**Kick-off: four-wheel skid-steer robot chassis**

Our customer runs inspection and patrol rounds at solar parks and industrial sites. They fit their own instruments, drive the machines themselves and pay for every repair. They want a rugged electric base that one technician can keep running with hand tools. We plan 100 a year.

What it must do:
- Carry 50 kg on a flat top, with at least 420 x 300 mm clear of controls. Nothing on the top may stand more than 300 mm above the ground before loading.
- Reach 16 km/h on the level. Turn on the spot fully laden.
- Climb a 25 degree bank laden, stand on it without power, and come down it under control, even with a full battery.
- Stop within 2.5 m from top speed on dry, level ground when the stop button is pressed. The stop must not depend on software.
- Run for two hours of mixed patrol on a charge.
- Let one person roll a dead machine out of the way.

Limits:
- At most 1,100 mm long and 900 mm wide, with at least 110 mm of ground clearance.
- 56 kg without payload, because two people lift it into a van.
- Outdoors in rain and dust, IP64 to IEC 60529, in air up to 30 °C.
- 48 V, to suit the customer's chargers.

It must use the wheels that the customer already stocks: 16x8.00-7 tyres, 394 mm across and 158 mm wide, on 7 inch steel rims with four holes on a 110 mm circle and an 84 mm centre hole.

Parts and labour should stay under 3,500 euros a chassis.

We have a general machine, sheet-metal and welding shop, 3D printers and an electronics bench. Regular suppliers cover castings, forgings, mouldings, extrusions, rubber, gears, heat treatment, coatings and drive components.

# The design

**What the bank and the turn ask of a wheel**

1. **Size for 114 kg.** I expect 56 kg to be hard to hold, so I calculate with 64 kg plus 50 kg payload, or 1,120 N.

2. **40 N m continuous at each wheel, and more than 63 N m peak.**
   - On 25 degrees, 1,120 N x sin 25 x 0.197 m = 93 N m, or 23 N m a wheel on average.
   - The controls take the rear of the deck, so the payload's centre is about 110 mm ahead of the middle, and say 100 mm above the deck. The joint centre of mass is then about 265 mm up and 48 mm forward. Backing up the bank, the lower axle carries 79%: 400 N and 37 N m a wheel.
   - Turning on the spot at a grip of 0.8 takes about 150 N x 0.197 m = 30 N m a wheel on average, and about 40 N m at the more heavily loaded front.
   - With all four wheels on the ground, the most heavily loaded tyre slips at 0.8 x 400 N x 0.197 m = 63 N m.

3. **Wheelbase 595 mm, track 646 mm.** The length limit would allow a wheelbase of 706 mm, but turning would then take 33 N m on average and the floor would be heavier.

**Four drives in a narrow body**

4. **One motor and gearhead per wheel.** One motor a side with chains saves two motors. However, each must give 80 N m at the wheels, and the chains need tensioning, grease and guarding from grit. Hub motors would replace the rims that the customer stocks.

5. **48 V brushless motor, 4.2 N m at 2,500 rpm, with a 10:1 planetary gearhead.** This gives 4.2 x 10 x 0.96 = 40 N m, and 250 rpm against the 215 rpm that 16 km/h needs. The drive's peak is 80 N m.

6. **Motors inside, gearheads outside.** Two 185 mm motors lie end to end in the 380 mm inner width. With the gearheads inside too, the machine would be about 888 mm wide, nearly the whole limit, and the tub almost half as wide again. Outside, each gearhead reaches into the wheel's dish.

7. **One milled 6061 adaptor joins motor, gearhead and body.** Both units centre in its single 70 H7 bore, so weld distortion can't misalign them. Its 82 mm square boss locates in the wall. Four M6 screws at 8.3 kN hold 4 x 8.3 kN x 0.15 x 59 mm = 294 N m by friction, against 80 N m.

8. **The gearhead's own bearings carry the wheel.** On uneven ground two wheels can carry the laden robot, 560 N each. Sliding sideways, one of them gives 448 N x 0.197 m + 560 N x 0.044 m = 113 N m of tilt at the gearhead's face. The bearings are rated for 120 N m, which a bump can exceed.

9. **A turned 7075 hub, keyed on the 22 mm shaft.** The key bears on it with 66 MPa at 40 N m, and 132 at the 80 N m peak. One M8 screw pulls it against the shaft's shoulder. For a flat tyre, the technician removes four small cap screws and that M8 screw.

**A box that can be welded, sealed and repaired**

10. **Folded and welded 2 mm S235, with 12 mm steel pads at the axles.** A press tool or casting die at, say, 40,000 euros adds 400 euros to each of the first year's 100, over a tenth of the cost aim. An equally stiff aluminium tub would save about 4.5 kg of 8.9 kg and still miss 56 kg. Steel is cheaper, and any site welder can mend it.

11. **The pads are machined after welding.** Facing, window and threads then come true in one setting. The seats stay unpainted, because paint under the flange would creep and loosen the screws.

12. **A 3 mm 5052 lid on ten rubber rests.** The rests pass the payload to side walls and bulkheads. A soft hollow seal runs outside the eight screws. The control panel sits near the rear, which leaves 476 mm of deck ahead of it.

**Stopping, and where the energy goes**

13. **A spring-applied 4 N m brake in each motor, 40 N m at the wheel.** From 16 km/h the rear wheels unload and slip: (2 x 203 N + 2 x 85 N) / 114 kg = 5.1 m/s², or 2.0 m, plus about 0.3 m while the brakes close. On the bank the upper tyres slip at 17 N m each, so the brakes hold 2 x 40 N m + 2 x 17 N m = 114 N m against 93 N m.

14. **The stop loop is wired.** One contact of the red button drops the main contactor. The other cuts the drivers' torque and their brake outputs.

15. **Two braking resistors with finned heat sinks under the floor.** The pack takes up to 10 A on a descent. When it takes none, speed is halved and the resistors take an estimated 210 W for the pair. Fans would need openings in a sealed box.

**Bought parts and wiring**

- Bought: wheels, motors, gearheads, two dual-channel drivers, a 48 V 20 Ah pack, switchgear, controls, seals and fasteners.
- The main circuit is 16 mm² silicone cable, with a 100 A fuse on the plus side. A tinned copper bar links fuse and contactor, under a polycarbonate cover.
- Motor leads pass through the bulkhead's middle window and plug in where they can be seen. No cable crosses a moving joint.
- The panel's leads pass one keyed connector, with slack for lifting the lid. The antenna has its own plug.

**How the pieces are made**

- Tub, side walls, bulkheads: laser-cut, folded, welded, powder coated.
- Axle pads: laser-cut, then machined in the welded tub.
- Lid, equipment plate, battery strap, heat sink guards, hub washers and caps, link bar: laser-cut; strap and guards are also folded.
- Adaptors: milled. Hubs: turned, milled and broached.
- Control panel: milled from phenolic laminate, which lets radio through.
- Heat sinks: sawn from finned profile.
- Panel gasket, battery pads, terminal cover: cut from sheet.
- Controller board: FR4, etched and fitted with its parts.

**Assembly and service**

1. Press in the studs; weld, machine and coat the tub.
2. Build each drive on the bench and run it.
3. Slide each drive in from outside, leads first, and screw down its flange.
4. Fit heat sinks with their guards, resistors, drivers, the pre-wired equipment plate and the battery. Plug the battery in last.
5. Fit wheels with their hubs, then panel and lid.

A failed drive comes out through the wall once its wheel is off and its leads are unplugged.

**Check against the brief**

- Length and width: met, 989 of 1,100 mm and about 806 of 900 mm.
- Height before loading: met, 270 of 300 mm at the stop button.
- Clear top: met, 476 x 344 mm between the screw heads for the 420 x 300 asked.
- Ground clearance: not shown laden. It is 117 mm under the screws of the heat sinks' guards before the tyres sink, 7 mm above the limit. The sinking has to be measured at working pressure; if it is more, the guards need shorter pillars.
- Mass: **missed**, about 64.5 kg, plus what stronger gearheads add. Wheels with hubs are 20 kg, motors 15, gearheads 8, tub 9, battery 5, the rest 7.5. That is too much for two people, so it needs ramps to drive into the van, and a third lifter when dead. Does the buyer accept that?
- Payload: met. The lid sags about 4.5 mm under a spread load. A loose load could slide off on the bank or in a stop, so four M6 inserts in the lid hold it down. The tyres' grip limits its pull to 0.8 x 490 N = 392 N, or 98 N an insert. Acting sideways 100 mm above the deck, that lifts one pair with 392 N x 0.1 m / 0.31 m = 126 N, and each insert's 35 mm² shoulder bears on the lid with under 2 MPa. The inserts are pressed in with sealant, clear of battery, motors and cables, and their closed ends stop water and long screws.
- 16 km/h: met, the motors' rated speed gives 18.6 km/h.
- Climbing and turning laden: met in peak torque. The bank takes 37 N m and rolling resistance a few more, so a climb uses about all of the 40 continuous, and some of the peak with heavier gearheads; a turn takes about 40 N m at the front wheels, against a peak of 80. How long a climb the motors stand in the closed tub must still be worked out from their heating.
- Standing on the bank: met, if the ground gives the grip.
- Descent on a full battery: to be tested, slowly and with hot resistors. Lifting hands could touch the heat sinks, which reach 110 °C, so a slotted aluminium guard on steel pillars covers each. It stays on during the test because it slows the air, and the 210 W are estimated without it. Guards and floor get hot too, so the test must also show where they stay cool enough to lift by. If the guarded resistors shed too little, slope speeds must drop or the heat sinks grow.
- Stop: about 2.3 m expected, to be tested. It doesn't depend on software.
- Two hours: to be tested; 960 Wh allows 480 W on average.
- Rolling a dead machine: to be tested. Whoever pushes must also hold the key against its spring, and a flat pack needs a charger or another 48 V battery in the charging socket. Can the buyer bring one to the machine?
- IP64 and 30 °C air: to be tested. Without fans, hot motors, drivers or cells reduce power, so full power is for short spells.
- Stocked wheels: met, the hub has four holes on a 110 mm circle and an 83.8 mm spigot for the 84 mm hole.
- 48 V: met by the pack. We must ask whether the customer's chargers suit its charging voltage and 10 A port.
- Hand-tool repair: met for wheels and drives.
- Cost: open, to be costed against the 3,500 euros before release. Untooled sheet steel, stock drives and one drive design for all four corners serve it.

Other trade-offs: without suspension, a wheel can lift on rough ground. The gearhead bearings then have only about 6% in hand, so bumps and hard turns are to be tested. Carrying the wheels over bumps is **missed**: a bump can double the load to 2 x 113 = 226 N m, against the bearings' 120. Gearheads with bearings for more than 226 N m weigh and cost more. Which of them still fits inside the rim, and what it changes on adaptor and hub, has to be worked out. The charging port is always live, so its fuse stands beside it. The controller's two CAN plugs can be swapped, but have the same pin-out.

The model that follows doesn't have the stronger gearheads yet. We will not release it until the wheels are safely carried and the buyer has accepted the ramps and the third lifter. The ramps need only be there before the first van is loaded.

design.py (build123d, millimetres) builds the pieces and their assembly, and ends with product, the parts list, where each made piece names the folder of its shop programs. Its other words: bodies: what moves as one, the first standing still; joins: how the copies of a body hold; joints: a tree, each at 0 in the pose drawn; couples: gears, screws, belts and cables; rolls: how it runs on the floor; cables: drawn only; order: each copy with the way it comes from, and how far; show: about six seconds of the product at work; along: threaded on before the wire is fixed; carries: the load of its use; yearly: how many are made in a year; spec: the ratings, loads, sizes and flows of such a product; drives: what moves each axis; tools: tool points with their payload; tolerances: datums, sizes and fits that matter, by piece. Part 1 of 3:

FILE: design.py
"""Four-wheel skid-steer robot chassis: a welded steel tub with a braked 48 V motor and a 10:1 planetary gearhead at each wheel.

x runs along the axles, y along the deck (the front is -y), z up.
"""
import math

from build123d import *


# ---- Stance
DECK_L, DECK_W = 695, 384
WHEELBASE, TRACK = 595, 646
AXLE_Z = 197  # the tyre's radius
CORNERS = {"front left": (1, -1), "rear left": (1, 1), "rear right": (-1, 1), "front right": (-1, -1)}

# ---- Tub and lid
TUB_Z, TUB_H = 150, 92  # ground clearance, depth
SHEET, BEND_R = 2, 2
FLOOR_Z, RIM_Z = TUB_Z + SHEET, TUB_Z + TUB_H
INNER_X, INNER_Y = DECK_W / 2 - SHEET, DECK_L / 2 - SHEET
SIDE_FLANGE, END_FLANGE = 27, 12  # folded inward at the rim, for the lid's seal
PAD_W, PAD_PLATE, PAD_FACING = DECK_L - WHEELBASE, 12, 0.5  # an axle pad is the whole wall at its corner
PAD_X, PAD_Y = INNER_X - BEND_R, DECK_L / 2 - PAD_W  # its inner face, and the edge that the side wall meets
WINDOW_PITCH, WINDOW_W, WINDOW_H = 118, 96, 52  # bulkhead windows: the middle one for the motors' plugs and a hand, the others for air
SHELF_W, SHELF_L, SHELF_RELIEF = 18, 320, 2  # a bulkhead's top flange, between those of the side walls
VENT_Z, VENT_D, VENT_HEAD_D, VENT_HEAD_T, VENT_L = 215, 12, 17, 6, 8  # the breather in the rear wall
LID_T, LID_R, LID_HOLE, LID_GAP = 3, 2, 6, 3.5  # weld nuts and rests keep the lid this far above the rim
LID_Z = RIM_Z + LID_GAP
DECK_Z = LID_Z + LID_T
LID_SCREWS = [(a * (DECK_W / 2 - 15), b * (DECK_L / 2 - end)) for a, b in CORNERS.values() for end in (20, 76)]
WELD_NUT_FLATS, WELD_NUT_PILOT, WELD_NUT_PILOT_L, WELD_NUT_HOLE = 10, 6.9, 0.5, 7  # DIN 929 M5
INSERTS = [(a * 155, y) for a in (1, -1) for y in (-230, 100)]  # M6, for the payload; clear of battery, motors and cables
INSERT_HOLE, INSERT_D, INSERT_L, INSERT_DEEP, INSERT_SHANK = 8.7, 11, 14, 9, 1.3
REST_D, SIDE_RESTS = 12, [(a * 173, y) for a in (1, -1) for y in (-150, 0, 150)]  # rubber rests pass the payload to the side walls
RESTS = SIDE_RESTS + [(a * 90, b * (PAD_Y + 11)) for a, b in CORNERS.values()]  # and to the bulkheads, so that the lid doesn't lever on its screws
LID_SEAL_W, LID_SEAL_H, LID_SEAL_WALL = 6, 5.5, 1  # free; squeezed 36% at the screws and 27% between them
LID_SEAL_X, LID_SEAL_Y, LID_SEAL_R = 185.1, 339.5, 7  # its middle line: outside the nuts, on the flat of the flanges
BONDED, BONDED_T, BONDED_LIP = {4: (4.9, 6.3, 8.6), 5: (5.7, 7.4, 10)}, 1, 0.15  # bonded seals: bore, inside and outside of the steel
CLEAR = {3: 3.4, 4: 4.5, 5: 5.5, 6: 6.6, 8: 9, 10: 10.5}  # clearance holes
CLINCH_HOLE = {3: 4.2, 4: 5.4}  # for standoffs (M3) and clinch nuts (M4)

# ---- Control panel; places are from its middle
PANEL_Y, PANEL_W, PANEL_L, PANEL_T, PANEL_R = 190, 88, 122, 3, 2
FOAM_GAP, FOAM_T, SHIM_D = 1, 1.5, 8  # the gaskets of panel and meter, squeezed and free; shims stop the panel
RUBBER_GAP, RUBBER_T, NYLON_T = 0.8, 1, 0.5  # the gaskets of switches and socket, and the washers of the socket's screws
PANEL_Z = DECK_Z + FOAM_GAP
PANEL_TOP = PANEL_Z + PANEL_T
PANEL_SCREWS = [(a * 37, b * 54.5) for a, b in CORNERS.values()]
HATCH_W, HATCH_L, HATCH_CORNER = 75, 103, 12  # the lid's opening under the panel
STOP_AT, START_AT, KEY_AT, SOCKET_AT, METER_AT = (21, 39), (21, 9), (-21, 39), (-21, 9), (0, -28)
SWITCH_D, BEZEL_D, SWITCH_DEEP, SWITCH_TAB_L, SWITCH_PLAY = 16, 19, 23, 4, 0.2
SWITCH_STEM = [(0, -2), (6.8, -2), (6.8, -1), (6, -1)]
SOCKET_D, SOCKET_FLANGE, SOCKET_FLANGE_T, SOCKET_PITCH, SOCKET_DEEP = 18, 29, 3, 22, 20
SOCKET_SCREWS = [(SOCKET_AT[0] + a * SOCKET_PITCH / 2, SOCKET_AT[1] + b * SOCKET_PITCH / 2) for a, b in CORNERS.values()]
METER_W, METER_L, METER_R, METER_LIP, METER_DEEP = 48, 23, 1.5, 2.5, 15
ANTENNA_AT, ANTENNA_W, ANTENNA_L, ANTENNA_T = (2, 22), 7, 40, 0.5  # under the panel
CONNECTOR_Y, CONNECTOR_SIZE = 105, (46, 26, 12)  # under the lid; it parts the panel from the chassis

# ---- Drive unit; z runs outward along the axle from the motor's face, which is level with the side wall's inner face
CHAMFER, SLIP = 0.5, 0.04  # lead-in; play of a register, off its spigot
SQUARE, SQUARE_R = 82, 12  # the section of the adaptor, and of the gearhead's flange
PILOT_D, PILOT_L, PILOT_CHAMFER, TIE_CIRCLE, TIE_LENGTH = 70, 3, 0.3, 90, 55  # 80-frame flange: pilot 70, four M6 on a 90 circle
TIES = [(TIE_CIRCLE / 2 * math.cos(math.radians(a)), TIE_CIRCLE / 2 * math.sin(math.radians(a))) for a in (45, 135, 225, 315)]
MOTOR_SQ, MOTOR_CORNER_D, MOTOR_FLANGE, MOTOR_BODY_L, BRAKE_L, MOTOR_L = 80, 104, 10, 160, 35, 185
ENCODER_D, BOOT_L = 46, 6
BOOTS = {"power": ((32, 5.5), 14), "sensor": ((24, 21), 8)}  # where the motor's flying leads leave its back, beside the encoder: place and size
SHAFT_D, SHAFT_L = 19, 35  # the motor's shaft
PAD_Z = PAD_X - INNER_X
SEAT_Z = PAD_Z + PAD_PLATE - PAD_FACING  # the pad's face, on which the adaptor sits
PAD_PLAY, GLAND_CHAMFER = 0.1, 2  # round the adaptor's boss; the window's lead-in is the gland of an O-ring, squeezed 18%
MOUNT_W, MOUNT_H, MOUNT_T, MOUNT_R, MOUNT_SCREW_L = PAD_W, 90, 7.5, 5, 20  # the adaptor's flange
MOUNT_WASHER_D, MOUNT_WASHER_T = 11, 1.6  # ISO 7092
MOUNTS = [(a * 44, b * 39.5) for a, b in CORNERS.values()]  # M6
ORING_D, BOSS_ORING_D, ORING_CORD, ORING_GROOVE_W, ORING_GROOVE_DEEP = 90, 96, 1.5, 2, 1.15
ORING_SQUARE, ORING_R = 77, 10  # the groove's middle line, which passes outside the tie screws
RATIO, GEARHEAD_Z, BAND_Z, ROUND_D, ROUND_END_Z = 10, 35, 79, 80, 89  # a stock gearhead's length; the hub's skirt carries its outline on
BLEND_D, BLEND_Z, SQUARE_END_Z = 108, 56, 76  # a cone takes the corners off its square
TIE_TAP_L, NOSE_D, JOURNAL_D, GEARS_Z, GEARS_L, GEARS_D = 12, 60, 30, 42, 24, 60
INPUT_Z, COLLAR_D, COLLAR_L, SLIT_W = 12, 42, 14, 1.5  # the gearhead's clamping input
CLAMP_X, CLAMP_SEAT, CLAMP_Z, CLAMP_SCREW_L, KEY_HOLE_SCREW_L = 14.5, 5, 23, 16, 8  # its M5 screw, reached through the adaptor's underside
AXLE_D, AXLE_Z0, AXLE_L, AXLE_TAP_L = 22, 93, 36, 19  # the gearhead's output shaft, with an M8 centre hole
KEY_W, KEY_L, KEY_SHAFT_DEEP, KEY_HUB_DEEP = 6, 28, 3.5, 2.8  # DIN 6885 A
HUB_Z, SKIRT_BORE, FLANGE_D, FLANGE_T, HUB_SPIGOT_D, HUB_END_Z = ROUND_END_Z + 1, 74, 130, 8, 84, 136
DRAIN_Z, DRAIN_D, DRAINS, DRIP_Z, DRIP_W, DRIP_DEEP = 98, 3, 8, 104, 2, 1  # the holes and the groove round the hub's skirt
BOSS_D, POCKET_Z, POCKET_R = 40, 122, 2
WASHER_D, WASHER_T, WASHER_SINK_D, HUB_SCREW_L = 32, 6, 18, 20
WASHER_Z = AXLE_Z0 + AXLE_L + 0.5  # the shaft ends short, so that the screw clamps the hub on its shoulder
CAP_T, CAP_CIRCLE, CAP_SCREW_L, CAP_SINK_D, CAP_TAP_L, CAP_DRILL_L = 3, 50, 10, 9, 8.5, 11
CROSS = ((1, 0), (0, 1), (-1, 0), (0, -1))
CAP_SCREWS = [(CAP_CIRCLE / 2 * a, CAP_CIRCLE / 2 * b) for a, b in CROSS]

# ---- Wheel: 16x8.00-7 tyre on a 7 inch ATV rim, 4 x 110; z is 0 in its middle plane
WHEEL_Z = TRACK / 2 - INNER_X
RIM_T, WHEEL_CIRCLE, WHEEL_BOLT_L = 2, 110, 25
WHEEL_BOLTS = [(WHEEL_CIRCLE / 2 * a, WHEEL_CIRCLE / 2 * b) for a, b in CROSS]
FLANGE_Z = WHEEL_Z - RIM_T - FLANGE_T
BEAD_R, BEAD_Z, RIM_R, RIM_LIP_Z, WELL_R, DISC_R = 88.5, 59, 102, 64, 78, 68
VALVE_Z, VALVE_HOLE, VALVE_ANGLE = 24, 11.3, 135
TYRE_SECTION = [(AXLE_Z, 0), (195, 24), (187.5, 47), (171, 69), (145, 79), (122, 76), (RIM_R + 1, 65)]  # (r, z), three arcs
TYRE_ROOM = [(187, 0), (185, 23), (178, 43.5), (165, 62), (144, 72), (120, 67), (102, 51)]
GROOVE_DEEP, RIB_HALF, SIDE_RIB_AT, SIDE_RIB_R = 5, 12, 101, 1.2
# Grooves: width, count, and a path of (mm across the tread, degrees round it)
SWEPT_GROOVE = (6.5, 21, [(RIB_HALF, -1), (19, 3), (31, 6.8), (47, 10), (64, 12), (80, 13), (95, 13.4)])
LONG_GROOVE = (4, 7, [(47.5, 10.3), (54, 24), (60, 36), (66, 48), (71, 59)])
SIPE = (4, 7, [(42.5, -1), (44, 3), (45.5, 7)])  # carries a long groove on, beyond a bridge
NOTCH = (5, 12, [(-RIB_HALF, 8), (-6, 5), (0, 3.5), (6, 5), (RIB_HALF, 8)])
ROUND_GROOVE_W = 5
TREAD_TURN = (63.5, 52.5, 22, 31)  # how each tyre sits on its rim

# ---- Electrics
TERMINAL_Z, TERMINAL_L, TERMINAL_SCREW_L, LOCK_WASHER_T = 192, 17, 16, 0.7  # the seat of every M6 power terminal
LUG_T, LUG_W, LUG_REACH, LUG_BARREL, LUG_CRIMP = 2, 12, 24, 8.5, 11
POWER_SEAT_Z, POWER_PLUG_D, POWER_PLUG_H, POWER_PLUG_REACH = 186, 16, 19, 28  # right-angle plugs on battery and drivers
POWER_RIM_Z, POWER_RIM_T, POWER_PIN_D, POWER_PIN_Z = 3, 2, 5.7, 15  # their sockets
SMALL_PLUG, DUMP_PLUG = (9, 7, 6), (12, 20, 16)  # for signals and up to 3 A; two poles of 40 A for 4 mm2
BATTERY_Y, BATTERY_W, BATTERY_L, BATTERY_H = -40, 262, 150, 70
CUSHION_W, CUSHION_L, CUSHION_T, CUSHION_GAP, CUSHION_Y = 200, 50, 3, 2, 42
BATTERY_Z = FLOOR_Z + CUSHION_GAP
BATTERY_POST, CHARGE_PORT, CHARGE_PLUG_L = (118, 62), (-100, 40), 10  # the port's x and height, on the front face
SIGNAL_PORT = (80, 50)  # the same of the plug for thermistor and ready contact, on the rear face
STRAP_L, STRAP_FOOT, STRAP_TAB_W, STRAP_TAB_H, STRAP_PLAY = 80, 28, 60, 18, 1
STRAP_X, STRAP_Y = BATTERY_W / 2 + STRAP_PLAY + SHEET, BATTERY_L / 2 + STRAP_PLAY + SHEET
STRAP_H = BATTERY_H + 2 * CUSHION_GAP + SHEET
STRAP_HOLES = [(a * 150, b * 26) for a, b in CORNERS.values()]
DRIVER_Y, DRIVER_W, DRIVER_L, DRIVER_FOOT, FOOT_T = 172, 130, 86, 15, 3
DRIVER_HOLES = [(a * 73, b * 30) for a, b in CORNERS.values()]
DRIVER_PLUS, DRIVER_MINUS, DRIVER_CAN, DRIVER_RELEASE = (0, -8), (0, -30), (56, -19), (-56, -19)
DRIVER_CHOPPER, DRIVER_THERMAL = (56, 31), (56, 8)  # for a braking resistor and its thermal switch, to each side
MOTOR_PLUGS = {"power": ((35, 12), (18, 20, 19)), "sensor": ((17, 27), (12, 12, 16))}  # place and size, to each side of a driver's middle
DUMPS, DUMP_SIZE, DUMP_FEET = [(a * 135, -215) for a in (1, -1)], (98, 27, 26), (0, 21)  # the braking resistors
DUMP_POWER, DUMP_THERMAL = 32, 5  # their plugs, from the middle toward the driver
SINKS, SINK_L, SINK_BASE, SINK_BEVEL = [(x, y - 20) for x, y in DUMPS], 150, 3, 45  # under the floor, beneath the resistors
FINS, FIN_T, FIN_H, FIN_PITCH, FIN_R = 14, 2, 15, 7.5, 0.5
SINK_W = (FINS - 1) * FIN_PITCH + FIN_T
SINK_LANE, SINK_STUD_PITCH = 3.5 * FIN_PITCH, 100  # a fin is left out to each side, for the pillars
SINK_HOLES = [(a * SINK_LANE, b * SINK_STUD_PITCH / 2) for a, b in CORNERS.values()]
FIN_XS = [x for k in range(FINS) if abs(x := (k - (FINS - 1) / 2) * FIN_PITCH) != SINK_LANE]
# Pillars hold each heat sink to the floor, and a guard under it
SINK_PILLAR_L, GUARD_T, GUARD_R, GUARD_PLAY, GUARD_GAP, GUARD_RELIEF = 25, 1.5, 1.5, 5.5, 4, 0.5
GUARD_X, GUARD_Y = SINK_W / 2 + GUARD_PLAY + GUARD_T, SINK_L / 2 + GUARD_PLAY + GUARD_T
GUARD_Z = TUB_Z - SINK_BASE - SINK_PILLAR_L - GUARD_T
GUARD_H = TUB_Z - GUARD_GAP - GUARD_Z
# The brake release's fuse and converter stand on the floor, by the battery's charging port
RELEASE_AT, RELEASE_SIZE, RELEASE_FEET, RELEASE_PLUGS = (-124, -166), (52, 30, 20), (33, 0), {"in": (-19, -8), "out": (4, -8), "minus": (19, -8)}
RELEASE_FUSE_AT, RELEASE_FUSE_FEET, RELEASE_FUSE_PLUGS = (-130, -136), (24, 0), {"in": (9, 0), "out": (-9, 0)}
# The charging fuse stands beside the battery's end
CHARGE_FUSE_AT, CHARGE_FUSE_SIZE, CHARGE_FUSE_FEET, CHARGE_FUSE_PLUGS = (-152, -105), (24, 22, 18), (0, 18), {"in": (0, -5), "out": (0, 5)}
PLATE_W, PLATE_Y0, PLATE_Y1, PLATE_Y2, PLATE_GAP, PLATE_R, PLATE_LIFT = 324, 46, 124, 242, 170, 5, 5
PLATE_Z = FLOOR_Z + PLATE_LIFT
PLATE_TOP = PLATE_Z + SHEET
PLATE_HOLES = [(a * x, y) for a in (1, -1) for x, y in ((152, 56), (152, 233), (94, 233))]
FUSE_AT, CONTACTOR_AT, POST_AT, CONVERTER_AT = (-118, 116), (-118, 186), (118, 92), (42, 76)
RECEIVER_AT, SMALL_FUSE_AT, RESISTOR_AT, RELAY_AT = (-42, 66), (-58, 104), (-149, 88), (-149, 143)
FUSE_SIZE, CONTACTOR_SIZE, POST_SIZE, CONVERTER_SIZE = (26, 60, 30), (42, 48, 30), (28, 50, 26), (64, 52, 20)
RECEIVER_SIZE, SMALL_FUSE_SIZE, RESISTOR_SIZE, RELAY_SIZE = (40, 24, 14), (32, 16, 18), (15, 30, 14), (22, 30, 22)
# Each unit on the plate has two M4 fixings, this far to either side of its middle
FUSE_FEET, CONTACTOR_FEET, POST_FEET, CONVERTER_FEET = (0, 37), (27, 0), (22, 0), (39, 0)
RECEIVER_FEET, SMALL_FUSE_FEET, RESISTOR_FEET, RELAY_FEET = (26, 0), (22, 0), (0, 21), (0, 21)
UNIT_HOLES = [(x + s * a, y + s * b) for (x, y), (a, b) in (
    (FUSE_AT, FUSE_FEET), (CONTACTOR_AT, CONTACTOR_FEET), (POST_AT, POST_FEET), (CONVERTER_AT, CONVERTER_FEET),
    (RECEIVER_AT, RECEIVER_FEET), (SMALL_FUSE_AT, SMALL_FUSE_FEET), (RESISTOR_AT, RESISTOR_FEET), (RELAY_AT, RELAY_FEET)) for s in (1, -1)]
PILLARS, UNIT_SCREWS = UNIT_HOLES[1:4], UNIT_HOLES[:1] + UNIT_HOLES[4:]  # three of them are pillars, which carry the terminal cover
PILLAR_L, PILLAR_FLATS, PILLAR_THREAD_L, COVER_AT, COVER_W, COVER_L = 50, 7, 8, (-118, 146), 72, 152
PILLAR_Z = PLATE_TOP + FOOT_T
COVER_Z = PILLAR_Z + PILLAR_L
# The keyed plugs on top of each unit, from its middle
CONVERTER_PLUGS, RECEIVER_PLUGS = {"panel": (-18, -14), "minus": (0, 14), "out": (22, -14)}, {"antenna": (-12, 0), "out": (12, 0)}
SMALL_FUSE_PLUGS, RESISTOR_PLUGS = {"in": (-9, 0), "out": (9, 0)}, {"in": (0, -10), "out": (0, 0)}
RELAY_PLUGS, CONTACTOR_PLUGS, FUSE_PLUGS = {"in": (0, -10), "coil": (0, 0), "out": (0, 10)}, {"coil": (14, -17)}, {"striker": (0, 0)}
FUSE_POLES, CONTACTOR_POLES, POST_POLES = [[(0, s * pitch / 2) for s in (-1, 1)] for pitch in (32, 28, 28)]
(FUSE_IN, FUSE_OUT), (CONTACTOR_IN, CONTACTOR_OUT), (POST_IN, POST_OUT) = [
    [(x, y + dy) for _, dy in poles] for (x, y), poles in ((FUSE_AT, FUSE_POLES), (CONTACTOR_AT, CONTACTOR_POLES), (POST_AT, POST_POLES))]
LINK_PITCH, LINK_W, LINK_HOLE = CONTACTOR_IN[1] - FUSE_OUT[1], 18, 7.5
BOARD_AT, BOARD_W, BOARD_L, BOARD_T, BOARD_R, BOARD_HOLE, STANDOFF_L = (125, 173), 72, 100, 1.6, 2, 3.2, 8
BOARD_HOLES = [(a * (BOARD_W / 2 - 4), b * (BOARD_L / 2 - 4)) for a, b in CORNERS.values()]
BOARD_Z = PLATE_Z + STANDOFF_L
# The middle of each of the board's sockets
SOCKETS = {"supply": (18, -44), "coil": (3, -44), "receiver": (-15, -44), "front can": (-30, -26.75), "rear can": (-30, -10.75),
           "start": (-30, 6), "stop": (-30, 24.5), "host": (-12, 44), "precharge": (12, 44), "battery": (30, 15), "fuse": (30, 28.5)}
CLIP_BASE, CLIP_BASE_T, CLIP_BORE, CLIP_REACH, CLIP_YS = 19, 1.5, 8, 6, (50, -95)
STUD_D, STUD_L = 5, 16
DRIVER_STUDS = [(s * x, s * (DRIVER_Y + y)) for s in (1, -1) for x, y in DRIVER_HOLES]
DUMP_STUDS = [(x, y + s * DUMP_FEET[1]) for x, y in DUMPS for s in (1, -1)]
RELEASE_STUDS = [(x + s * feet[0], y) for (x, y), feet in ((RELEASE_AT, RELEASE_FEET), (RELEASE_FUSE_AT, RELEASE_FUSE_FEET)) for s in (1, -1)]
CHARGE_STUDS = [(CHARGE_FUSE_AT[0], CHARGE_FUSE_AT[1] + s * CHARGE_FUSE_FEET[1]) for s in (1, -1)]
FOOT_STUDS = DRIVER_STUDS + DUMP_STUDS + RELEASE_STUDS + CHARGE_STUDS
STUDS = FOOT_STUDS + [(x, BATTERY_Y + y) for x, y in STRAP_HOLES] + PLATE_HOLES
SINK_STUDS = [(x + u, y + v) for x, y in SINKS for u, v in SINK_HOLES]  # these point down

UP = (Align.CENTER, Align.CENTER, Align.MIN)
DOWN = (Align.CENTER, Align.CENTER, Align.MAX)


# ---------------------------------------------------------------- Sketches
def polar(r, degrees):
    return r * math.cos(math.radians(degrees)), r * math.sin(math.radians(degrees))


def broken(corners):
    """A profile of (r, z) corners; a third number chamfers that corner."""
    points = []
    for k, (r, z, *size) in enumerate(corners):
        for other in (corners[k - 1], corners[(k + 1) % len(corners)]) if size else ():
            step = size[0] / math.dist((r, z), other[:2])
            points.append((r + (other[0] - r) * step, z + (other[1] - z) * step))
        if not size:
            points.append((r, z))
    return points


def half_section(corners):
    """The sketch that is revolved about z."""
    with BuildSketch(Plane.XZ, mode=Mode.PRIVATE) as half:
        with BuildLine():
            Polyline(*broken(corners), close=True)
        make_face()
    return half.sketch


def square_sketch(grow=0.0):
    """The adaptor's section, grown all round."""
    with BuildSketch(mode=Mode.PRIVATE) as square:
        RectangleRounded(SQUARE + 2 * grow, SQUARE + 2 * grow, SQUARE_R + grow)
    return square.sketch


def hatch_sketch():
    with BuildSketch(mode=Mode.PRIVATE) as hatch:
        Rectangle(HATCH_W, HATCH_L)
        chamfer(hatch.vertices(), HATCH_CORNER)
        fillet(hatch.vertices(), PANEL_T)
    return hatch.sketch


# ---------------------------------------------------------------- Tub and lid
def make_tub():
    """Floor, both end walls and their top flanges, folded from one sheet; z = 0 is the underside."""
    with BuildPart() as tub:
        with BuildSketch(Plane.YZ), Locations((0, TUB_H / 2)):
            RectangleRounded(DECK_L, TUB_H, BEND_R + SHEET)
            RectangleRounded(2 * INNER_Y, TUB_H - 2 * SHEET, BEND_R, mode=Mode.SUBTRACT)
            Rectangle(DECK_L - 2 * END_FLANGE, TUB_H, align=(Align.CENTER, Align.MIN), mode=Mode.SUBTRACT)
        extrude(amount=PAD_X, both=True)
        Box(DECK_W, 2 * PAD_Y, SHEET, align=UP)  # the side walls stand on the floor
        with Locations(*STUDS, *SINK_STUDS):
            Cylinder(STUD_D / 2, SHEET, align=UP, mode=Mode.SUBTRACT)  # for M5 clinch studs
        with Locations((0, DECK_L / 2, VENT_Z - TUB_Z)):
            Cylinder((VENT_D + SWITCH_PLAY) / 2, 2 * SHEET, rotation=(90, 0, 0), mode=Mode.SUBTRACT)
    return tub.part


def make_side_wall():
    """Stands between two axle pads, and its top flange runs on along them; y = 0 is the axles' height, z = 0 the inner face."""
    foot, top, edge = FLOOR_Z - AXLE_Z, RIM_Z - AXLE_Z, SHEET - SIDE_FLANGE
    with BuildPart() as wall:
        with BuildSketch(Plane.YZ) as angle:
            with BuildLine():
                Polyline((foot, 0), (top - SHEET, 0), (top - SHEET, edge), (top, edge), (top, SHEET), (foot, SHEET), close=True)
            make_face()
            for corner, radius in (((top, SHEET), BEND_R + SHEET), ((top - SHEET, 0), BEND_R)):
                fillet(angle.vertices().sort_by_distance(corner)[0], radius)
        extrude(amount=PAD_Y, both=True)
        with Locations((0, top, PAD_Z)):
            Box(DECK_L - 2 * END_FLANGE, SHEET, PAD_Z - edge, align=(Align.CENTER, Align.MAX, Align.MAX))
        with Locations(*[(y, top, x - INNER_X) for x, y in LID_SCREWS if x > 0]):
            Cylinder(WELD_NUT_HOLE / 2, 2 * SHEET, rotation=(90, 0, 0), mode=Mode.SUBTRACT)
    return wall.part


def make_axle_pad():
    """Floor, end wall, side wall and flange are welded to its four edges; face, window and threads are cut after that. In the drive unit's coordinates."""
    with BuildPart() as pad:
        with BuildSketch(Plane.XY.offset(PAD_Z)):
            with Locations((0, TUB_Z - AXLE_Z)):
                Rectangle(PAD_W, TUB_H, align=(Align.CENTER, Align.MIN))
            add(square_sketch(PAD_PLAY), mode=Mode.SUBTRACT)  # the motor passes through
        extrude(amount=SEAT_Z - PAD_Z)
        chamfer(pad.faces().sort_by(Axis.Z)[-1].inner_wires()[0].edges(), GLAND_CHAMFER)
        with Locations(*[(x, y, SEAT_Z) for x, y in MOUNTS]):
            Hole(3)  # M6
    return pad.part


def make_bulkhead():
    """Ties the two pads of an axle together, and its flange, folded over the motors, bears the lid."""
    height, top = TUB_H - 2 * SHEET, TUB_H - SHEET
    root, edge = top - BEND_R - SHEET - SHELF_RELIEF, SHEET - SHELF_W
    with BuildPart() as bulkhead:
        with BuildSketch() as flat:
            Rectangle(2 * PAD_X, height, align=(Align.CENTER, Align.MIN))
            chamfer(flat.vertices(), 5)  # clears the pads' weld beads
            with Locations((0, height / 2)), GridLocations(WINDOW_PITCH, 0, 3, 1):
                RectangleRounded(WINDOW_W, WINDOW_H, 12, mode=Mode.SUBTRACT)
            with Locations((0, root)):
                Rectangle(SHELF_L + 2 * SHELF_RELIEF, height, align=(Align.CENTER, Align.MIN), mode=Mode.SUBTRACT)
        extrude(amount=SHEET)
        with BuildSketch(Plane.YZ) as angle:
            with BuildLine():
                Polyline((root, 0), (height, 0), (height, edge), (top, edge), (top, SHEET), (root, SHEET), close=True)
            make_face()
            for corner, radius in (((top, SHEET), BEND_R + SHEET), ((height, 0), BEND_R)):
                fillet(angle.vertices().sort_by_distance(corner)[0], radius)
        extrude(amount=SHELF_L / 2, both=True)
    return bulkhead.part


def make_lid():
    """Screwed down on eight weld nuts, it closes the box and takes its twist."""
    with BuildPart() as lid:
        with BuildSketch():
            RectangleRounded(DECK_W, DECK_L, LID_R)
            with Locations(*LID_SCREWS):
                Circle(LID_HOLE / 2, mode=Mode.SUBTRACT)
            with Locations(*INSERTS):
                Circle(INSERT_HOLE / 2, mode=Mode.SUBTRACT)
            with Locations((0, PANEL_Y)):
                add(hatch_sketch(), mode=Mode.SUBTRACT)
                with Locations(*PANEL_SCREWS):
                    Circle(CLINCH_HOLE[4] / 2, mode=Mode.SUBTRACT)
        extrude(amount=LID_T)
    return lid.part


def make_panel_gasket():
    with BuildPart() as gasket:
        with BuildSketch():
            RectangleRounded(PANEL_W, PANEL_L, PANEL_R)
            add(hatch_sketch(), mode=Mode.SUBTRACT)
            with Locations(*PANEL_SCREWS):
                Circle(SHIM_D / 2 + 0.2, mode=Mode.SUBTRACT)
        extrude(amount=FOAM_T)
    return gasket.part


def make_control_panel():
    """Laminate: stiff enough to squeeze its gasket, and the antenna under it can receive."""
    with BuildPart() as panel:
        with BuildSketch():
            RectangleRounded(PANEL_W, PANEL_L, PANEL_R)
            with Locations(*PANEL_SCREWS):
                Circle(CLEAR[4] / 2, mode=Mode.SUBTRACT)
            with Locations(STOP_AT, START_AT, KEY_AT):
                Circle((SWITCH_D + SWITCH_PLAY) / 2, mode=Mode.SUBTRACT)  # 16 mm panel switches
            with Locations(SOCKET_AT):
                Circle((SOCKET_D + SWITCH_PLAY) / 2, mode=Mode.SUBTRACT)
            with Locations(*SOCKET_SCREWS):
                Circle(CLEAR[3] / 2, mode=Mode.SUBTRACT)
            with Locations(METER_AT):
                RectangleRounded(METER_W + 0.4, METER_L + 0.4, METER_R + 0.2, mode=Mode.SUBTRACT)
        extrude(amount=PANEL_T)
    return panel.part


# ---------------------------------------------------------------- Adaptor and hub, in the drive unit's coordinates
RECESS_D = WASHER_D + 0.5
KEYWAY = Plane((AXLE_D / 2 - KEY_SHAFT_DEEP, 0, AXLE_Z0 + AXLE_L / 2), x_dir=(0, 0, 1), z_dir=(1, 0, 0))  # its floor, in the shaft
HUB_PROFILE = [
    (SKIRT_BORE / 2, HUB_Z, CHAMFER), (ROUND_D / 2, HUB_Z, CHAMFER), (ROUND_D / 2, FLANGE_Z), (FLANGE_D / 2, FLANGE_Z, 1), (FLANGE_D / 2, FLANGE_Z + FLANGE_T, 1),
    (HUB_SPIGOT_D / 2 - 0.1, FLANGE_Z + FLANGE_T), (HUB_SPIGOT_D / 2 - 0.1, HUB_END_Z, 1), (RECESS_D / 2, HUB_END_Z, CHAMFER), (RECESS_D / 2, WASHER_Z),
    (AXLE_D / 2, WASHER_Z, CHAMFER), (AXLE_D / 2, AXLE_Z0, 1), (SKIRT_BORE / 2, AXLE_Z0)]


def make_motor_adaptor():
    """Motor and gearhead seat on its two faces and share its one bore; its square boss locates the unit in the axle pad, and takes the torque."""
    with BuildPart() as adaptor:
        extrude(square_sketch(), amount=GEARHEAD_Z)
        chamfer(adaptor.faces().sort_by(Axis.Z)[0].edges(), CHAMFER)
        with BuildSketch(Plane.XY.offset(SEAT_Z)):
            RectangleRounded(MOUNT_W, MOUNT_H, MOUNT_R)
        extrude(amount=MOUNT_T)
        revolve(half_section([(0, 0), (PILOT_D / 2 + PILOT_CHAMFER, 0), (PILOT_D / 2, PILOT_CHAMFER), (PILOT_D / 2, GEARHEAD_Z - PILOT_CHAMFER),
                              (PILOT_D / 2 + PILOT_CHAMFER, GEARHEAD_Z), (0, GEARHEAD_Z)]), Axis.Z, mode=Mode.SUBTRACT)
        with BuildSketch(Plane.XY.offset(GEARHEAD_Z)):
            for grow, mode in ((ORING_GROOVE_W, Mode.ADD), (-ORING_GROOVE_W, Mode.SUBTRACT)):
                RectangleRounded(ORING_SQUARE + grow, ORING_SQUARE + grow, ORING_R + grow / 2, mode=mode)
        extrude(amount=-ORING_GROOVE_DEEP, mode=Mode.SUBTRACT)
        with Locations(*TIES, *MOUNTS):
            Cylinder(CLEAR[6] / 2, GEARHEAD_Z, align=UP, mode=Mode.SUBTRACT)
        with Locations((CLAMP_X, 0, CLAMP_Z)):
            Cylinder(3, SQUARE, rotation=(90, 0, 0), align=UP, mode=Mode.SUBTRACT)  # M6, for the clamp screw's key
    return adaptor.part


def make_hub():
    """Keyed on the gearhead's shaft. Its spigot centres the rim; its skirt shields the shaft seal, and drains through a ring of holes."""
    with BuildPart() as hub:
        revolve(half_section(HUB_PROFILE), Axis.Z)
        with BuildSketch(Plane.XZ) as pocket:
            with Locations((BOSS_D / 2, AXLE_Z0)):
                Rectangle((SKIRT_BORE - BOSS_D) / 2, POCKET_Z - AXLE_Z0, align=(Align.MIN, Align.MIN))
            fillet(pocket.vertices().group_by(Axis.Y)[-1], POCKET_R)
            with Locations((ROUND_D / 2 - DRIP_DEEP, DRIP_Z)):
                Rectangle(DRIP_DEEP, DRIP_W, align=(Align.MIN, Align.MIN))
        revolve(axis=Axis.Z, mode=Mode.SUBTRACT)
        with Locations((0, 0, AXLE_Z0)):
            Box(AXLE_D / 2 + KEY_HUB_DEEP, KEY_W, WASHER_Z - AXLE_Z0, align=(Align.MIN, Align.CENTER, Align.MIN), mode=Mode.SUBTRACT)
        with Locations((0, 0, DRAIN_Z)), PolarLocations(ROUND_D / 2, DRAINS):
            Cylinder(DRAIN_D / 2, 2 * (ROUND_D - SKIRT_BORE), rotation=(0, 90, 0), mode=Mode.SUBTRACT)
        with Locations(*[(x, y, HUB_END_Z) for x, y in CAP_SCREWS]):
            Cylinder(2, CAP_TAP_L, align=DOWN, mode=Mode.SUBTRACT)  # M4
            Cylinder(1.65, CAP_DRILL_L, align=DOWN, mode=Mode.SUBTRACT)
        with Locations(*[(x, y, FLANGE_Z) for x, y in WHEEL_BOLTS]):
            Cylinder(CLEAR[10] / 2, FLANGE_T, align=UP, mode=Mode.SUBTRACT)
    return hub.part


def make_hub_washer():
    """Spreads the hub screw's pull over the hub."""
    with BuildPart() as washer:
        Cylinder(WASHER_D / 2, WASHER_T, align=UP)
        with Locations((0, 0, WASHER_T)):
            CounterSinkHole(CLEAR[8] / 2, WASHER_SINK_D / 2, WASHER_T, 90)
    return washer.part


def make_hub_cap():
    """Keeps mud out of the hub screw; the rim passes over it."""
    with BuildPart() as cap:
        Cylinder(HUB_SPIGOT_D / 2 - 0.5, CAP_T, align=UP)
        with Locations(*[(x, y, CAP_T) for x, y in CAP_SCREWS]):
            CounterSinkHole(CLEAR[4] / 2, CAP_SINK_D / 2, CAP_T, 90)
    return cap.part


# ---------------------------------------------------------------- Made pieces of the electrics
def make_battery_strap():
    """A hat over the battery, with a tab down each long side."""
    x, y = STRAP_X, STRAP_Y
    with BuildPart() as strap:
        with BuildSketch(Plane.XZ) as hat:
            with BuildLine():
                Polyline((0, STRAP_H), (x, STRAP_H), (x, SHEET), (x + STRAP_FOOT, SHEET), (x + STRAP_FOOT, 0), (x - SHEET, 0),
                         (x - SHEET, STRAP_H - SHEET), (0, STRAP_H - SHEET), close=True)
            make_face()
            for corner, radius in (((x, STRAP_H), BEND_R + SHEET), ((x - SHEET, 0), BEND_R + SHEET), ((x, SHEET), BEND_R), ((x - SHEET, STRAP_H - SHEET), BEND_R)):
                fillet(hat.vertices().sort_by_distance(corner)[0], radius)
            mirror(about=Plane.YZ)
        extrude(amount=STRAP_L / 2, both=True)
        with BuildSketch(Plane.YZ) as tabs:
            with Locations((0, STRAP_H)):
                Rectangle(2 * y, STRAP_TAB_H, align=(Align.CENTER, Align.MAX))
            fillet(tabs.vertices().group_by(Axis.Y)[-1], BEND_R + SHEET)
            with Locations((0, STRAP_H - SHEET)):
                RectangleRounded(2 * (y - SHEET), STRAP_H, BEND_R, align=(Align.CENTER, Align.MAX), mode=Mode.SUBTRACT)
        extrude(amount=STRAP_TAB_W / 2, both=True)
        with Locations(*STRAP_HOLES):
            Cylinder(CLEAR[6] / 2, SHEET, align=UP, mode=Mode.SUBTRACT)
    return strap.part


def make_battery_pad():
    with BuildPart() as pad:
        with BuildSketch():
            RectangleRounded(CUSHION_W, CUSHION_L, 3)
        extrude(amount=CUSHION_T)
    return pad.part


def sink_section():
    """The heat sink's extruded profile; y = 0 lies against the floor."""
    with BuildSketch(mode=Mode.PRIVATE) as section:
        Rectangle(SINK_W, SINK_BASE, align=(Align.CENTER, Align.MIN))
        with Locations(*[(x, SINK_BASE) for x in FIN_XS]):
            Rectangle(FIN_T, FIN_H, align=(Align.CENTER, Align.MIN))
        fillet([v for v in section.vertices() if v.Y > SINK_BASE + FIN_R or abs(v.X) < SINK_W / 2 - FIN_R], FIN_R)
    return section.sketch


def make_heat_sink():
    """Gives a braking resistor's heat to the air under the floor."""
    high = SINK_BASE + FIN_H
    with BuildPart() as sink:
        extrude(sink_section(), amount=SINK_L / 2, both=True)
        with BuildSketch(Plane.ZY):
            Trapezoid(SINK_L, high, 90 - SINK_BEVEL, align=(Align.CENTER, Align.MIN))
        extrude(amount=SINK_W, both=True, mode=Mode.INTERSECT)
        with Locations(*[(x, SINK_BASE, z) for x, z in SINK_HOLES]):
            Cylinder(CLEAR[6] / 2, SINK_BASE, rotation=(90, 0, 0), align=UP, mode=Mode.SUBTRACT)
    return sink.part


def make_heat_sink_guard():
    """A slotted tray that keeps hands off the hot fins; z = 0 is its underside."""
    with BuildPart() as guard:
        for plane, across, along in ((Plane.XZ, GUARD_X, GUARD_Y), (Plane.YZ, GUARD_Y, GUARD_X)):
            with BuildSketch(plane), Locations((0, GUARD_H)):
                RectangleRounded(2 * across, 2 * GUARD_H, GUARD_R + GUARD_T)
                RectangleRounded(2 * (across - GUARD_T), 2 * (GUARD_H - GUARD_T), GUARD_R, mode=Mode.SUBTRACT)
                Rectangle(2 * across, 2 * GUARD_H, align=(Align.CENTER, Align.MIN), mode=Mode.SUBTRACT)
            extrude(amount=along - GUARD_R - GUARD_T - GUARD_RELIEF, both=True)
        with BuildSketch():
            with Locations(*[(x, y) for x in FIN_XS for y in (-39, 39)]):
                SlotOverall(70, 5, rotation=90)
            with Locations(*SINK_HOLES):
                Circle(CLEAR[5] / 2)
        extrude(amount=GUARD_T, mode=Mode.SUBTRACT)
        for plane, count in ((Plane.YZ, 3), (Plane.XZ, 2)):
            with BuildSketch(plane):
                with Locations((0, GUARD_H / 2 + 1)), GridLocations(50, 7, count, 3):
                    SlotOverall(44, 4)
            extrude(amount=SINK_L, both=True, mode=Mode.SUBTRACT)
    return guard.part


def make_equipment_plate():
    """Carries switchgear and controller round the rear driver, and is wired on the bench."""
    with BuildPart() as plate:
        with BuildSketch() as flat:
            with Locations((0, PLATE_Y0)):
                Rectangle(PLATE_W, PLATE_Y2 - PLATE_Y0, align=(Align.CENTER, Align.MIN))
            with Locations((0, PLATE_Y1)):
                Rectangle(PLATE_GAP, PLATE_Y2, align=(Align.CENTER, Align.MIN), mode=Mode.SUBTRACT)
            fillet(flat.vertices(), PLATE_R)
            with Locations(*PLATE_HOLES):
                Circle(3, mode=Mode.SUBTRACT)
            with Locations(*UNIT_HOLES):
                Circle(CLINCH_HOLE[4] / 2, mode=Mode.SUBTRACT)
            with Locations(BOARD_AT), Locations(*BOARD_HOLES):
                Circle(CLINCH_HOLE[3] / 2, mode=Mode.SUBTRACT)
        extrude(amount=SHEET)
    return plate.part


def make_link_bar():
    """Carries the battery's current from the fuse to the contactor."""
    with BuildPart() as bar:
        with BuildSketch():
            SlotCenterToCenter(LINK_PITCH, LINK_W, rotation=90)
            with GridLocations(0, LINK_PITCH, 1, 2):
                Circle(LINK_HOLE / 2, mode=Mode.SUBTRACT)
        extrude(amount=SHEET)
    return bar.part


def make_terminal_cover():
    """Keeps tools and the lid off every bare plus terminal."""
    with BuildPart() as cover:
        with BuildSketch():
            with Locations(COVER_AT):
                RectangleRounded(COVER_W, COVER_L, PLATE_R)
            with Locations(*PILLARS):
                Circle(CLEAR[5] / 2, mode=Mode.SUBTRACT)
        extrude(amount=SHEET)
    return cover.part


def make_controller_board():
    with BuildPart() as board:
        with BuildSketch():
            RectangleRounded(BOARD_W, BOARD_L, BOARD_R)
            with Locations(*BOARD_HOLES):
                Circle(BOARD_HOLE / 2, mode=Mode.SUBTRACT)
        extrude(amount=BOARD_T)
    return board.part


# ---------------------------------------------------------------- Bought: wheel
def tread_line():
    """The tyre's outline in the (r, z) plane, from the crown to the rim."""
    return Wire([Edge.make_three_point_arc(*[(r, 0, z) for r, z in TYRE_SECTION[k:k + 3]]) for k in (0, 2, 4)])


def on_tread(line, across, degrees):
    """A point of the tread and its outward normal; angles run from y toward x."""
    point, way = (f(abs(across), position_mode=PositionMode.LENGTH) for f in (line.position_at, line.tangent_at))
    side, (c, s) = math.copysign(1, across), polar(1, degrees)
    return Vector(point.X * s, point.X * c, side * point.Z), Vector(way.Z * s, way.Z * c, -side * way.X)


def groove(line, width, path):
    """What one groove takes out of the tread."""
    stations = [on_tread(line, *station) for station in path]
    sections = []
    for k, (point, out) in enumerate(stations):
        along = stations[min(k + 1, len(path) - 1)][0] - stations[max(k - 1, 0)][0]
        across = along.cross(out).normalized()
        corners = ((-0.6 * width, 3), (0.6 * width, 3), (0.4 * width, 0.4 - GROOVE_DEEP), (-0.4 * width, 0.4 - GROOVE_DEEP))
        sections.append(Wire.make_polygon([point + across * a + out * b for a, b in corners]))
    return Solid.make_loft(sections)


def make_tyre():
    line = tread_line()
    with BuildPart() as tyre:
        with BuildSketch(Plane.XZ):
            with BuildLine():
                for outline in (TYRE_SECTION, TYRE_ROOM):
                    ThreePointArc((outline[2][0], -outline[2][1]), outline[0], outline[2])
                    for side in (1, -1):
                        ThreePointArc(*[(r, side * z) for r, z in outline[2:5]])
                        ThreePointArc(*[(r, side * z) for r, z in outline[4:7]])
                bead = [TYRE_SECTION[-1], (RIM_R + 0.5, BEAD_Z + 2), (RIM_R - 3, BEAD_Z), (BEAD_R + 3, BEAD_Z), (BEAD_R, BEAD_Z - 3), (BEAD_R, BEAD_Z - 13), TYRE_ROOM[-1]]
                for side in (1, -1):
                    Polyline(*[(r, side * z) for r, z in bead])
            make_face()
            rib = on_tread(line, SIDE_RIB_AT, 0)[0]
            with Locations((rib.Y, rib.Z), (rib.Y, -rib.Z)):
                Circle(SIDE_RIB_R)
            with Locations((AXLE_Z, RIB_HALF), (AXLE_Z, -RIB_HALF)):
                Rectangle(2 * GROOVE_DEEP + 2, ROUND_GROOVE_W, mode=Mode.SUBTRACT)
        revolve(axis=Axis.Z)
        for (width, count, path), sides in ((SWEPT_GROOVE, (1, -1)), (LONG_GROOVE, (1, -1)), (SIPE, (1, -1)), (NOTCH, (1,))):
            cutters = [groove(line, width, [(side * across, degrees) for across, degrees in path]) for side in sides]
            with PolarLocations(0, count):
                add(cutters, mode=Mode.SUBTRACT, clean=False)
    return tyre.part


def make_rim():
    """Two pressed halves, welded back to back."""
    air = [(DISC_R + 2, 0), (WELL_R, 12), (WELL_R, 31), (BEAD_R, 39), (BEAD_R, BEAD_Z - 3), (BEAD_R + 3, BEAD_Z), (RIM_R - 3, BEAD_Z), (RIM_R, BEAD_Z + 2)]
    seen = [(RIM_R, RIM_LIP_Z), (RIM_R - 2, RIM_LIP_Z), (RIM_R - 4, BEAD_Z + RIM_T), (BEAD_R - RIM_T, BEAD_Z + RIM_T), (BEAD_R - RIM_T, 40), (WELL_R - RIM_T, 32),
            (WELL_R - RIM_T, 12.6), (DISC_R + 1, RIM_T), (HUB_SPIGOT_D / 2, RIM_T)]
    with BuildPart() as rim:
        with BuildSketch(Plane.XZ) as half:
            with BuildLine():
                Polyline(*air, *seen, *[(r, -z) for r, z in (air + seen)[:0:-1]], close=True)
            make_face()
            fillet([half.vertices().sort_by_distance((r, side * z))[0] for r, z in seen[3:8] for side in (1, -1)], 4)
        revolve(axis=Axis.Z)
        with Locations(*WHEEL_BOLTS):
            Cylinder(CLEAR[10] / 2, 2 * RIM_T, mode=Mode.SUBTRACT)
        with Locations(valve_place()):
            Cylinder(VALVE_HOLE / 2, 4 * RIM_T, mode=Mode.SUBTRACT)
    return rim.part


def valve_place():
    return Plane((*polar(WELL_R, VALVE_ANGLE), VALVE_Z), x_dir=(0, 0, 1), z_dir=(*polar(-1, VALVE_ANGLE), 0)).location


def make_valve():
    """TR412 snap-in valve; z = 0 is the rim's air side."""
    neck = VALVE_HOLE / 2
    with BuildPart() as valve:
        revolve(half_section([(0, -4), (7, -4, 1), (7, 0), (neck, 0), (neck, 2.4), (6.5, 2.8), (5, 12), (4.5, 18), (0, 18)]), Axis.Z)
    return valve.part


def make_valve_stem():
    with BuildPart() as stem:
        revolve(half_section([(0, 18), (3.8, 18), (3.8, 29, CHAMFER), (2.5, 29), (2.5, 26), (0, 26)]), Axis.Z)
    return stem.part


# ---------------------------------------------------------------- Bought: motor, gearhead, seals
def make_motor():
    """Case, stator, brake and encoder."""
    with BuildPart() as motor:
        with BuildSketch():
            Rectangle(MOTOR_SQ, MOTOR_SQ)
            Circle(MOTOR_CORNER_D / 2, mode=Mode.INTERSECT)
        extrude(amount=-MOTOR_BODY_L)
        with BuildSketch(Plane.XY.offset(-MOTOR_FLANGE)):
            with PolarLocations(TIE_CIRCLE / 2 + 8, 4, 45):
                SlotCenterToCenter(16, 14)  # flutes for the screws and the key
        extrude(amount=-MOTOR_BODY_L, mode=Mode.SUBTRACT)
        with Locations(*TIES):
            Cylinder(CLEAR[6] / 2, MOTOR_FLANGE, align=DOWN, mode=Mode.SUBTRACT)
        Cylinder((PILOT_D - SLIP) / 2, PILOT_L, align=UP)
        chamfer(motor.edges().group_by(Axis.Z)[-1], PILOT_CHAMFER)
        with BuildSketch(Plane.XY.offset(-MOTOR_BODY_L)):
            Circle(ENCODER_D / 2)
        extrude(amount=MOTOR_BODY_L - MOTOR_L)
        for at, d in BOOTS.values():
            with Locations((*at, -MOTOR_BODY_L)):
                Cylinder(d / 2, BOOT_L, align=DOWN)
        revolve(half_section(rotor_profile(0.05) + [(0, PILOT_L)]), Axis.Z, mode=Mode.SUBTRACT)
    return motor.part


def rotor_profile(play):
    """From the shaft's end in the brake to the pilot's face: two journals, and the magnets between them."""
    journal, magnets, back, end = 10 + play, 22 + 10 * play, BRAKE_L - MOTOR_BODY_L - play, 5 - MOTOR_BODY_L - play
    return [(0, end), (journal, end), (journal, back), (magnets, back), (magnets, play - 14), (journal, play - 14), (journal, PILOT_L)]


def make_motor_rotor():
    shaft = (SHAFT_D - 0.02) / 2
    with BuildPart() as rotor:
        revolve(half_section(rotor_profile(0) + [(shaft, PILOT_L), (shaft, SHAFT_L, CHAMFER), (0, SHAFT_L)]), Axis.Z)
    return rotor.part


def make_gearhead():
    """The case, with ring gear, bearings and seals; the gears aren't drawn"""
    pilot, bore, nose_z, gears_end = (PILOT_D - SLIP) / 2, JOURNAL_D / 2 + 0.05, ROUND_END_Z + PILOT_L, GEARS_Z + GEARS_L
    with BuildPart() as case:
        extrude(Pos(0, 0, GEARHEAD_Z) * square_sketch(), amount=SQUARE_END_Z - GEARHEAD_Z)
        revolve(half_section([(0, GEARHEAD_Z), (BLEND_D / 2, GEARHEAD_Z), (BLEND_D / 2, BLEND_Z), (ROUND_D / 2, SQUARE_END_Z), (0, SQUARE_END_Z)]), Axis.Z, mode=Mode.INTERSECT)
        revolve(half_section([
            (0, GEARHEAD_Z - PILOT_L), (pilot, GEARHEAD_Z - PILOT_L, PILOT_CHAMFER), (pilot, GEARHEAD_Z), (ROUND_D / 2, GEARHEAD_Z),
            (ROUND_D / 2, BAND_Z - CHAMFER), (ROUND_D / 2 - CHAMFER, BAND_Z), (ROUND_D / 2, BAND_Z + CHAMFER),  # the joint of its bearing cap
            (ROUND_D / 2, ROUND_END_Z, CHAMFER), (NOSE_D / 2, ROUND_END_Z), (NOSE_D / 2, nose_z, CHAMFER), (0, nose_z)]), Axis.Z)
        revolve(half_section([(0, 0), (bore, 0), (bore, GEARS_Z), (GEARS_D / 2, GEARS_Z), (GEARS_D / 2, gears_end), (bore, gears_end), (bore, nose_z), (0, nose_z)]),
                Axis.Z, mode=Mode.SUBTRACT)
        with Locations(*[(x, y, GEARHEAD_Z) for x, y in TIES]):
            Cylinder(3, TIE_TAP_L, align=UP, mode=Mode.SUBTRACT)  # M6, blind
    return case.part


def make_gearhead_input():
    """Runs in its own bearing, and clamps on the motor's shaft."""
    collar_z, collar_end, sleeve, middle = CLAMP_Z - COLLAR_L / 2, CLAMP_Z + COLLAR_L / 2, SHAFT_D / 2 + 3, GEARS_Z + GEARS_L / 3
    with BuildPart() as coupling:
        revolve(half_section([
            (SHAFT_D / 2, INPUT_Z, CHAMFER), (sleeve, INPUT_Z), (sleeve, collar_z), (COLLAR_D / 2, collar_z, CHAMFER), (COLLAR_D / 2, collar_end, CHAMFER),
            (JOURNAL_D / 2, collar_end), (JOURNAL_D / 2, GEARS_Z + 0.1), (COLLAR_D / 2, GEARS_Z + 0.1), (COLLAR_D / 2, middle), (0, middle),
            (0, SHAFT_L + 2), (SHAFT_D / 2, SHAFT_L + 2)]), Axis.Z)
        Box(COLLAR_D, SLIT_W, collar_end + 1, align=(Align.MIN, Align.CENTER, Align.MIN), mode=Mode.SUBTRACT)
        with Locations(Pos(CLAMP_X, -CLAMP_SEAT, CLAMP_Z) * Rot(90, 0, 0)):
            Cylinder(4.5, COLLAR_D, align=UP, mode=Mode.SUBTRACT)
            Cylinder(CLEAR[5] / 2, CLAMP_SEAT, align=DOWN, mode=Mode.SUBTRACT)
            Cylinder(2.5, COLLAR_D, align=DOWN, mode=Mode.SUBTRACT)  # M5
    return coupling.part


def make_gearhead_output():
    """Planet carrier and keyed shaft."""
    start, end, shaft = GEARS_Z + GEARS_L / 3 + 0.1, GEARS_Z + GEARS_L - 0.1, (AXLE_D - SLIP) / 2
    with BuildPart() as output:
        revolve(half_section([(0, start), (GEARS_D / 2 - 1, start), (GEARS_D / 2 - 1, end), (JOURNAL_D / 2, end), (JOURNAL_D / 2, AXLE_Z0, PILOT_CHAMFER),
                              (shaft, AXLE_Z0), (shaft, AXLE_Z0 + AXLE_L, 1), (0, AXLE_Z0 + AXLE_L)]), Axis.Z)
        with Locations((0, 0, AXLE_Z0 + AXLE_L)):
            Hole(4, AXLE_TAP_L)  # M8
        with BuildSketch(KEYWAY):
            SlotOverall(KEY_L, KEY_W)
        extrude(amount=KEY_W, mode=Mode.SUBTRACT)
    return output.part

def make_key():
    with BuildPart() as key:
        with BuildSketch():
            SlotOverall(KEY_L, KEY_W)
        extrude(amount=KEY_W)
        chamfer(key.faces().sort_by(Axis.Z)[0].edges() + key.faces().sort_by(Axis.Z)[-1].edges(), 0.3)
    return key.part


def loop(width, length, radius):
    """A rounded rectangle's outline, along which a seal is laid."""
    with BuildSketch(mode=Mode.PRIVATE) as outline:
        RectangleRounded(width, length, radius)
    return outline.face().outer_wire()


def make_o_ring(square, radius):
    """As it lies, on a rounded square, stretched by 1 to 2%."""
    with BuildPart() as ring:
        with BuildSketch(Plane.XZ), Locations((square / 2, 0)):
            Circle(ORING_CORD / 2)
        sweep(path=loop(square, square, radius))
    return ring.part


def make_lid_seal():
    """A hollow D, soft enough for the lid to hold down from its corners."""
    x, y = LID_SEAL_X, LID_SEAL_Y
    with BuildPart() as seal:
        with BuildSketch(Plane.XZ):
            for wall, mode in ((0, Mode.ADD), (LID_SEAL_WALL, Mode.SUBTRACT)):
                half, crown = LID_SEAL_W / 2 - wall, LID_SEAL_H - LID_SEAL_W / 2
                with BuildLine():
                    Polyline((x - half, crown), (x - half, wall), (x + half, wall), (x + half, crown))
                    ThreePointArc((x + half, crown), (x, crown + half), (x - half, crown))
                make_face(mode=mode)
        sweep(path=loop(2 * x, 2 * y, LID_SEAL_R))
    return seal.part


def make_bonded_lip(d):
    """The rubber inside a bonded seal's steel ring, drawn free."""
    r, steel = BONDED[d][0] / 2, BONDED[d][1] / 2
    with BuildPart() as lip:
        revolve(half_section([(r, -BONDED_LIP, 0.2), ((r + steel) / 2, -BONDED_LIP), (steel, 0), (steel, BONDED_T), ((r + steel) / 2, BONDED_T + BONDED_LIP),
                              (r, BONDED_T + BONDED_LIP, 0.2)]), Axis.Z)
    return lip.part


def make_lid_rest():
    with BuildPart() as rest:
        revolve(half_section([(0, 0), (REST_D / 2, 0), (REST_D / 2, LID_GAP, CHAMFER), (0, LID_GAP)]), Axis.Z)
    return rest.part


def make_breather():
    """z = 0 bears on its gasket."""
    with BuildPart() as breather:
        with BuildSketch():
            RegularPolygon(VENT_HEAD_D / 2, 6, major_radius=False)
        extrude(amount=VENT_HEAD_T / 2)
        revolve(half_section([(VENT_D / 4, -VENT_L), (VENT_D / 2, -VENT_L, CHAMFER), (VENT_D / 2, 0), (VENT_HEAD_D / 2 - 1, 0), (VENT_HEAD_D / 2 - 1, VENT_HEAD_T, 1),
                              (0, VENT_HEAD_T), (0, 0), (VENT_D / 4, 0)]), Axis.Z)
    return breather.part


# ---------------------------------------------------------------- Bought: controls; z = 0 bears on the gasket
def make_switch_body(bezel_h):
    """With two circuits."""
    with BuildPart() as body:
        revolve(half_section([(0, -SWITCH_DEEP), (7, -SWITCH_DEEP), (7, -14), (SWITCH_D / 2, -14), (SWITCH_D / 2, 0), (BEZEL_D / 2, 0), (BEZEL_D / 2, bezel_h, 0.8),
                              (6, bezel_h), (6, -1), (6.8, -1), (6.8, -2), (0, -2)]), Axis.Z)
        with Locations((0, 0, -SWITCH_DEEP)), GridLocations(4, 4, 2, 2):
            Box(0.8, 2.8, SWITCH_TAB_L, align=DOWN)  # terminals
    return body.part


def make_stop_head():
    with BuildPart() as head:
        revolve(half_section([*SWITCH_STEM, (6, 8), (12, 8), (12, 17), (0, 17)]), Axis.Z)
        fillet(head.edges().group_by(Axis.Z)[-1], 2.5)
    return head.part


def make_start_cap():
    with BuildPart() as cap:
        revolve(half_section([*SWITCH_STEM, (6, 4), (8.5, 4), (8.5, 9), (0, 9)]), Axis.Z)
        fillet(cap.edges().group_by(Axis.Z)[-1], 2)
    return cap.part


def make_key_barrel():
    with BuildPart() as barrel:
        revolve(half_section([*SWITCH_STEM, (6, 3, 0.4), (0, 3)]), Axis.Z)
        with Locations((0, 0, 3)):
            Box(1.6, 7, 4, align=DOWN, mode=Mode.SUBTRACT)
    return barrel.part


def socket_flange():
    with BuildSketch(mode=Mode.PRIVATE) as flange:
        RectangleRounded(SOCKET_FLANGE, SOCKET_FLANGE, 3.5)
        with GridLocations(SOCKET_PITCH, SOCKET_PITCH, 2, 2):
            Circle(CLEAR[3] / 2, mode=Mode.SUBTRACT)
    return flange.sketch


def make_socket_gasket():
    with BuildPart() as gasket:
        extrude(socket_flange(), amount=RUBBER_T)
        Cylinder(SOCKET_D / 2, RUBBER_T, align=UP, mode=Mode.SUBTRACT)
    return gasket.part


def make_charge_socket():
    with BuildPart() as socket:
        extrude(socket_flange(), amount=SOCKET_FLANGE_T)
        Cylinder(SOCKET_D / 2, SOCKET_DEEP, align=DOWN)
        revolve(half_section([(0, 0), (9.5, 0), (9.5, 7), (10, 7), (10, 11, CHAMFER), (0, 11)]), Axis.Z)
    return socket.part


def make_socket_cap():
    with BuildPart() as cap:
        revolve(half_section([(9.5, 4), (12, 4), (12, 14, 1), (0, 14), (0, 11), (10, 11), (10, 7), (9.5, 7)]), Axis.Z)
        with Locations((0, 0, 14)):
            Box(3, 14, 2.5, align=UP)  # grip
    return cap.part


def make_meter():
    with BuildPart() as meter:
        with BuildSketch():
            RectangleRounded(METER_W + 2 * METER_LIP, METER_L + 2 * METER_LIP, 1.5)
        extrude(amount=3)
        with BuildSketch(Plane.XY.offset(3)):
            Rectangle(METER_W - 3, METER_L - 4)
        extrude(amount=-0.5, mode=Mode.SUBTRACT)  # the display
        with BuildSketch():
            RectangleRounded(METER_W, METER_L, METER_R)
        extrude(amount=-METER_DEEP)
        with BuildSketch(Plane.XZ):
            with BuildLine():
                catch = -FOAM_GAP - PANEL_T
                Polyline((METER_W / 2, catch), (METER_W / 2 + 0.7, catch), (METER_W / 2, catch - 5), close=True)  # a catch on each end
            make_face()
            mirror(about=Plane.YZ)
        extrude(amount=4, both=True)
    return meter.part


def make_meter_gasket():
    with BuildPart() as gasket:
        with BuildSketch():
            RectangleRounded(METER_W + 2 * METER_LIP, METER_L + 2 * METER_LIP, 1.5)
            RectangleRounded(METER_W, METER_L, METER_R, mode=Mode.SUBTRACT)
        extrude(amount=FOAM_T)
    return gasket.part


def make_antenna():
    with BuildPart() as antenna:
        with BuildSketch():
            RectangleRounded(ANTENNA_W, ANTENNA_L, 1)
        extrude(amount=-ANTENNA_T)
    return antenna.part
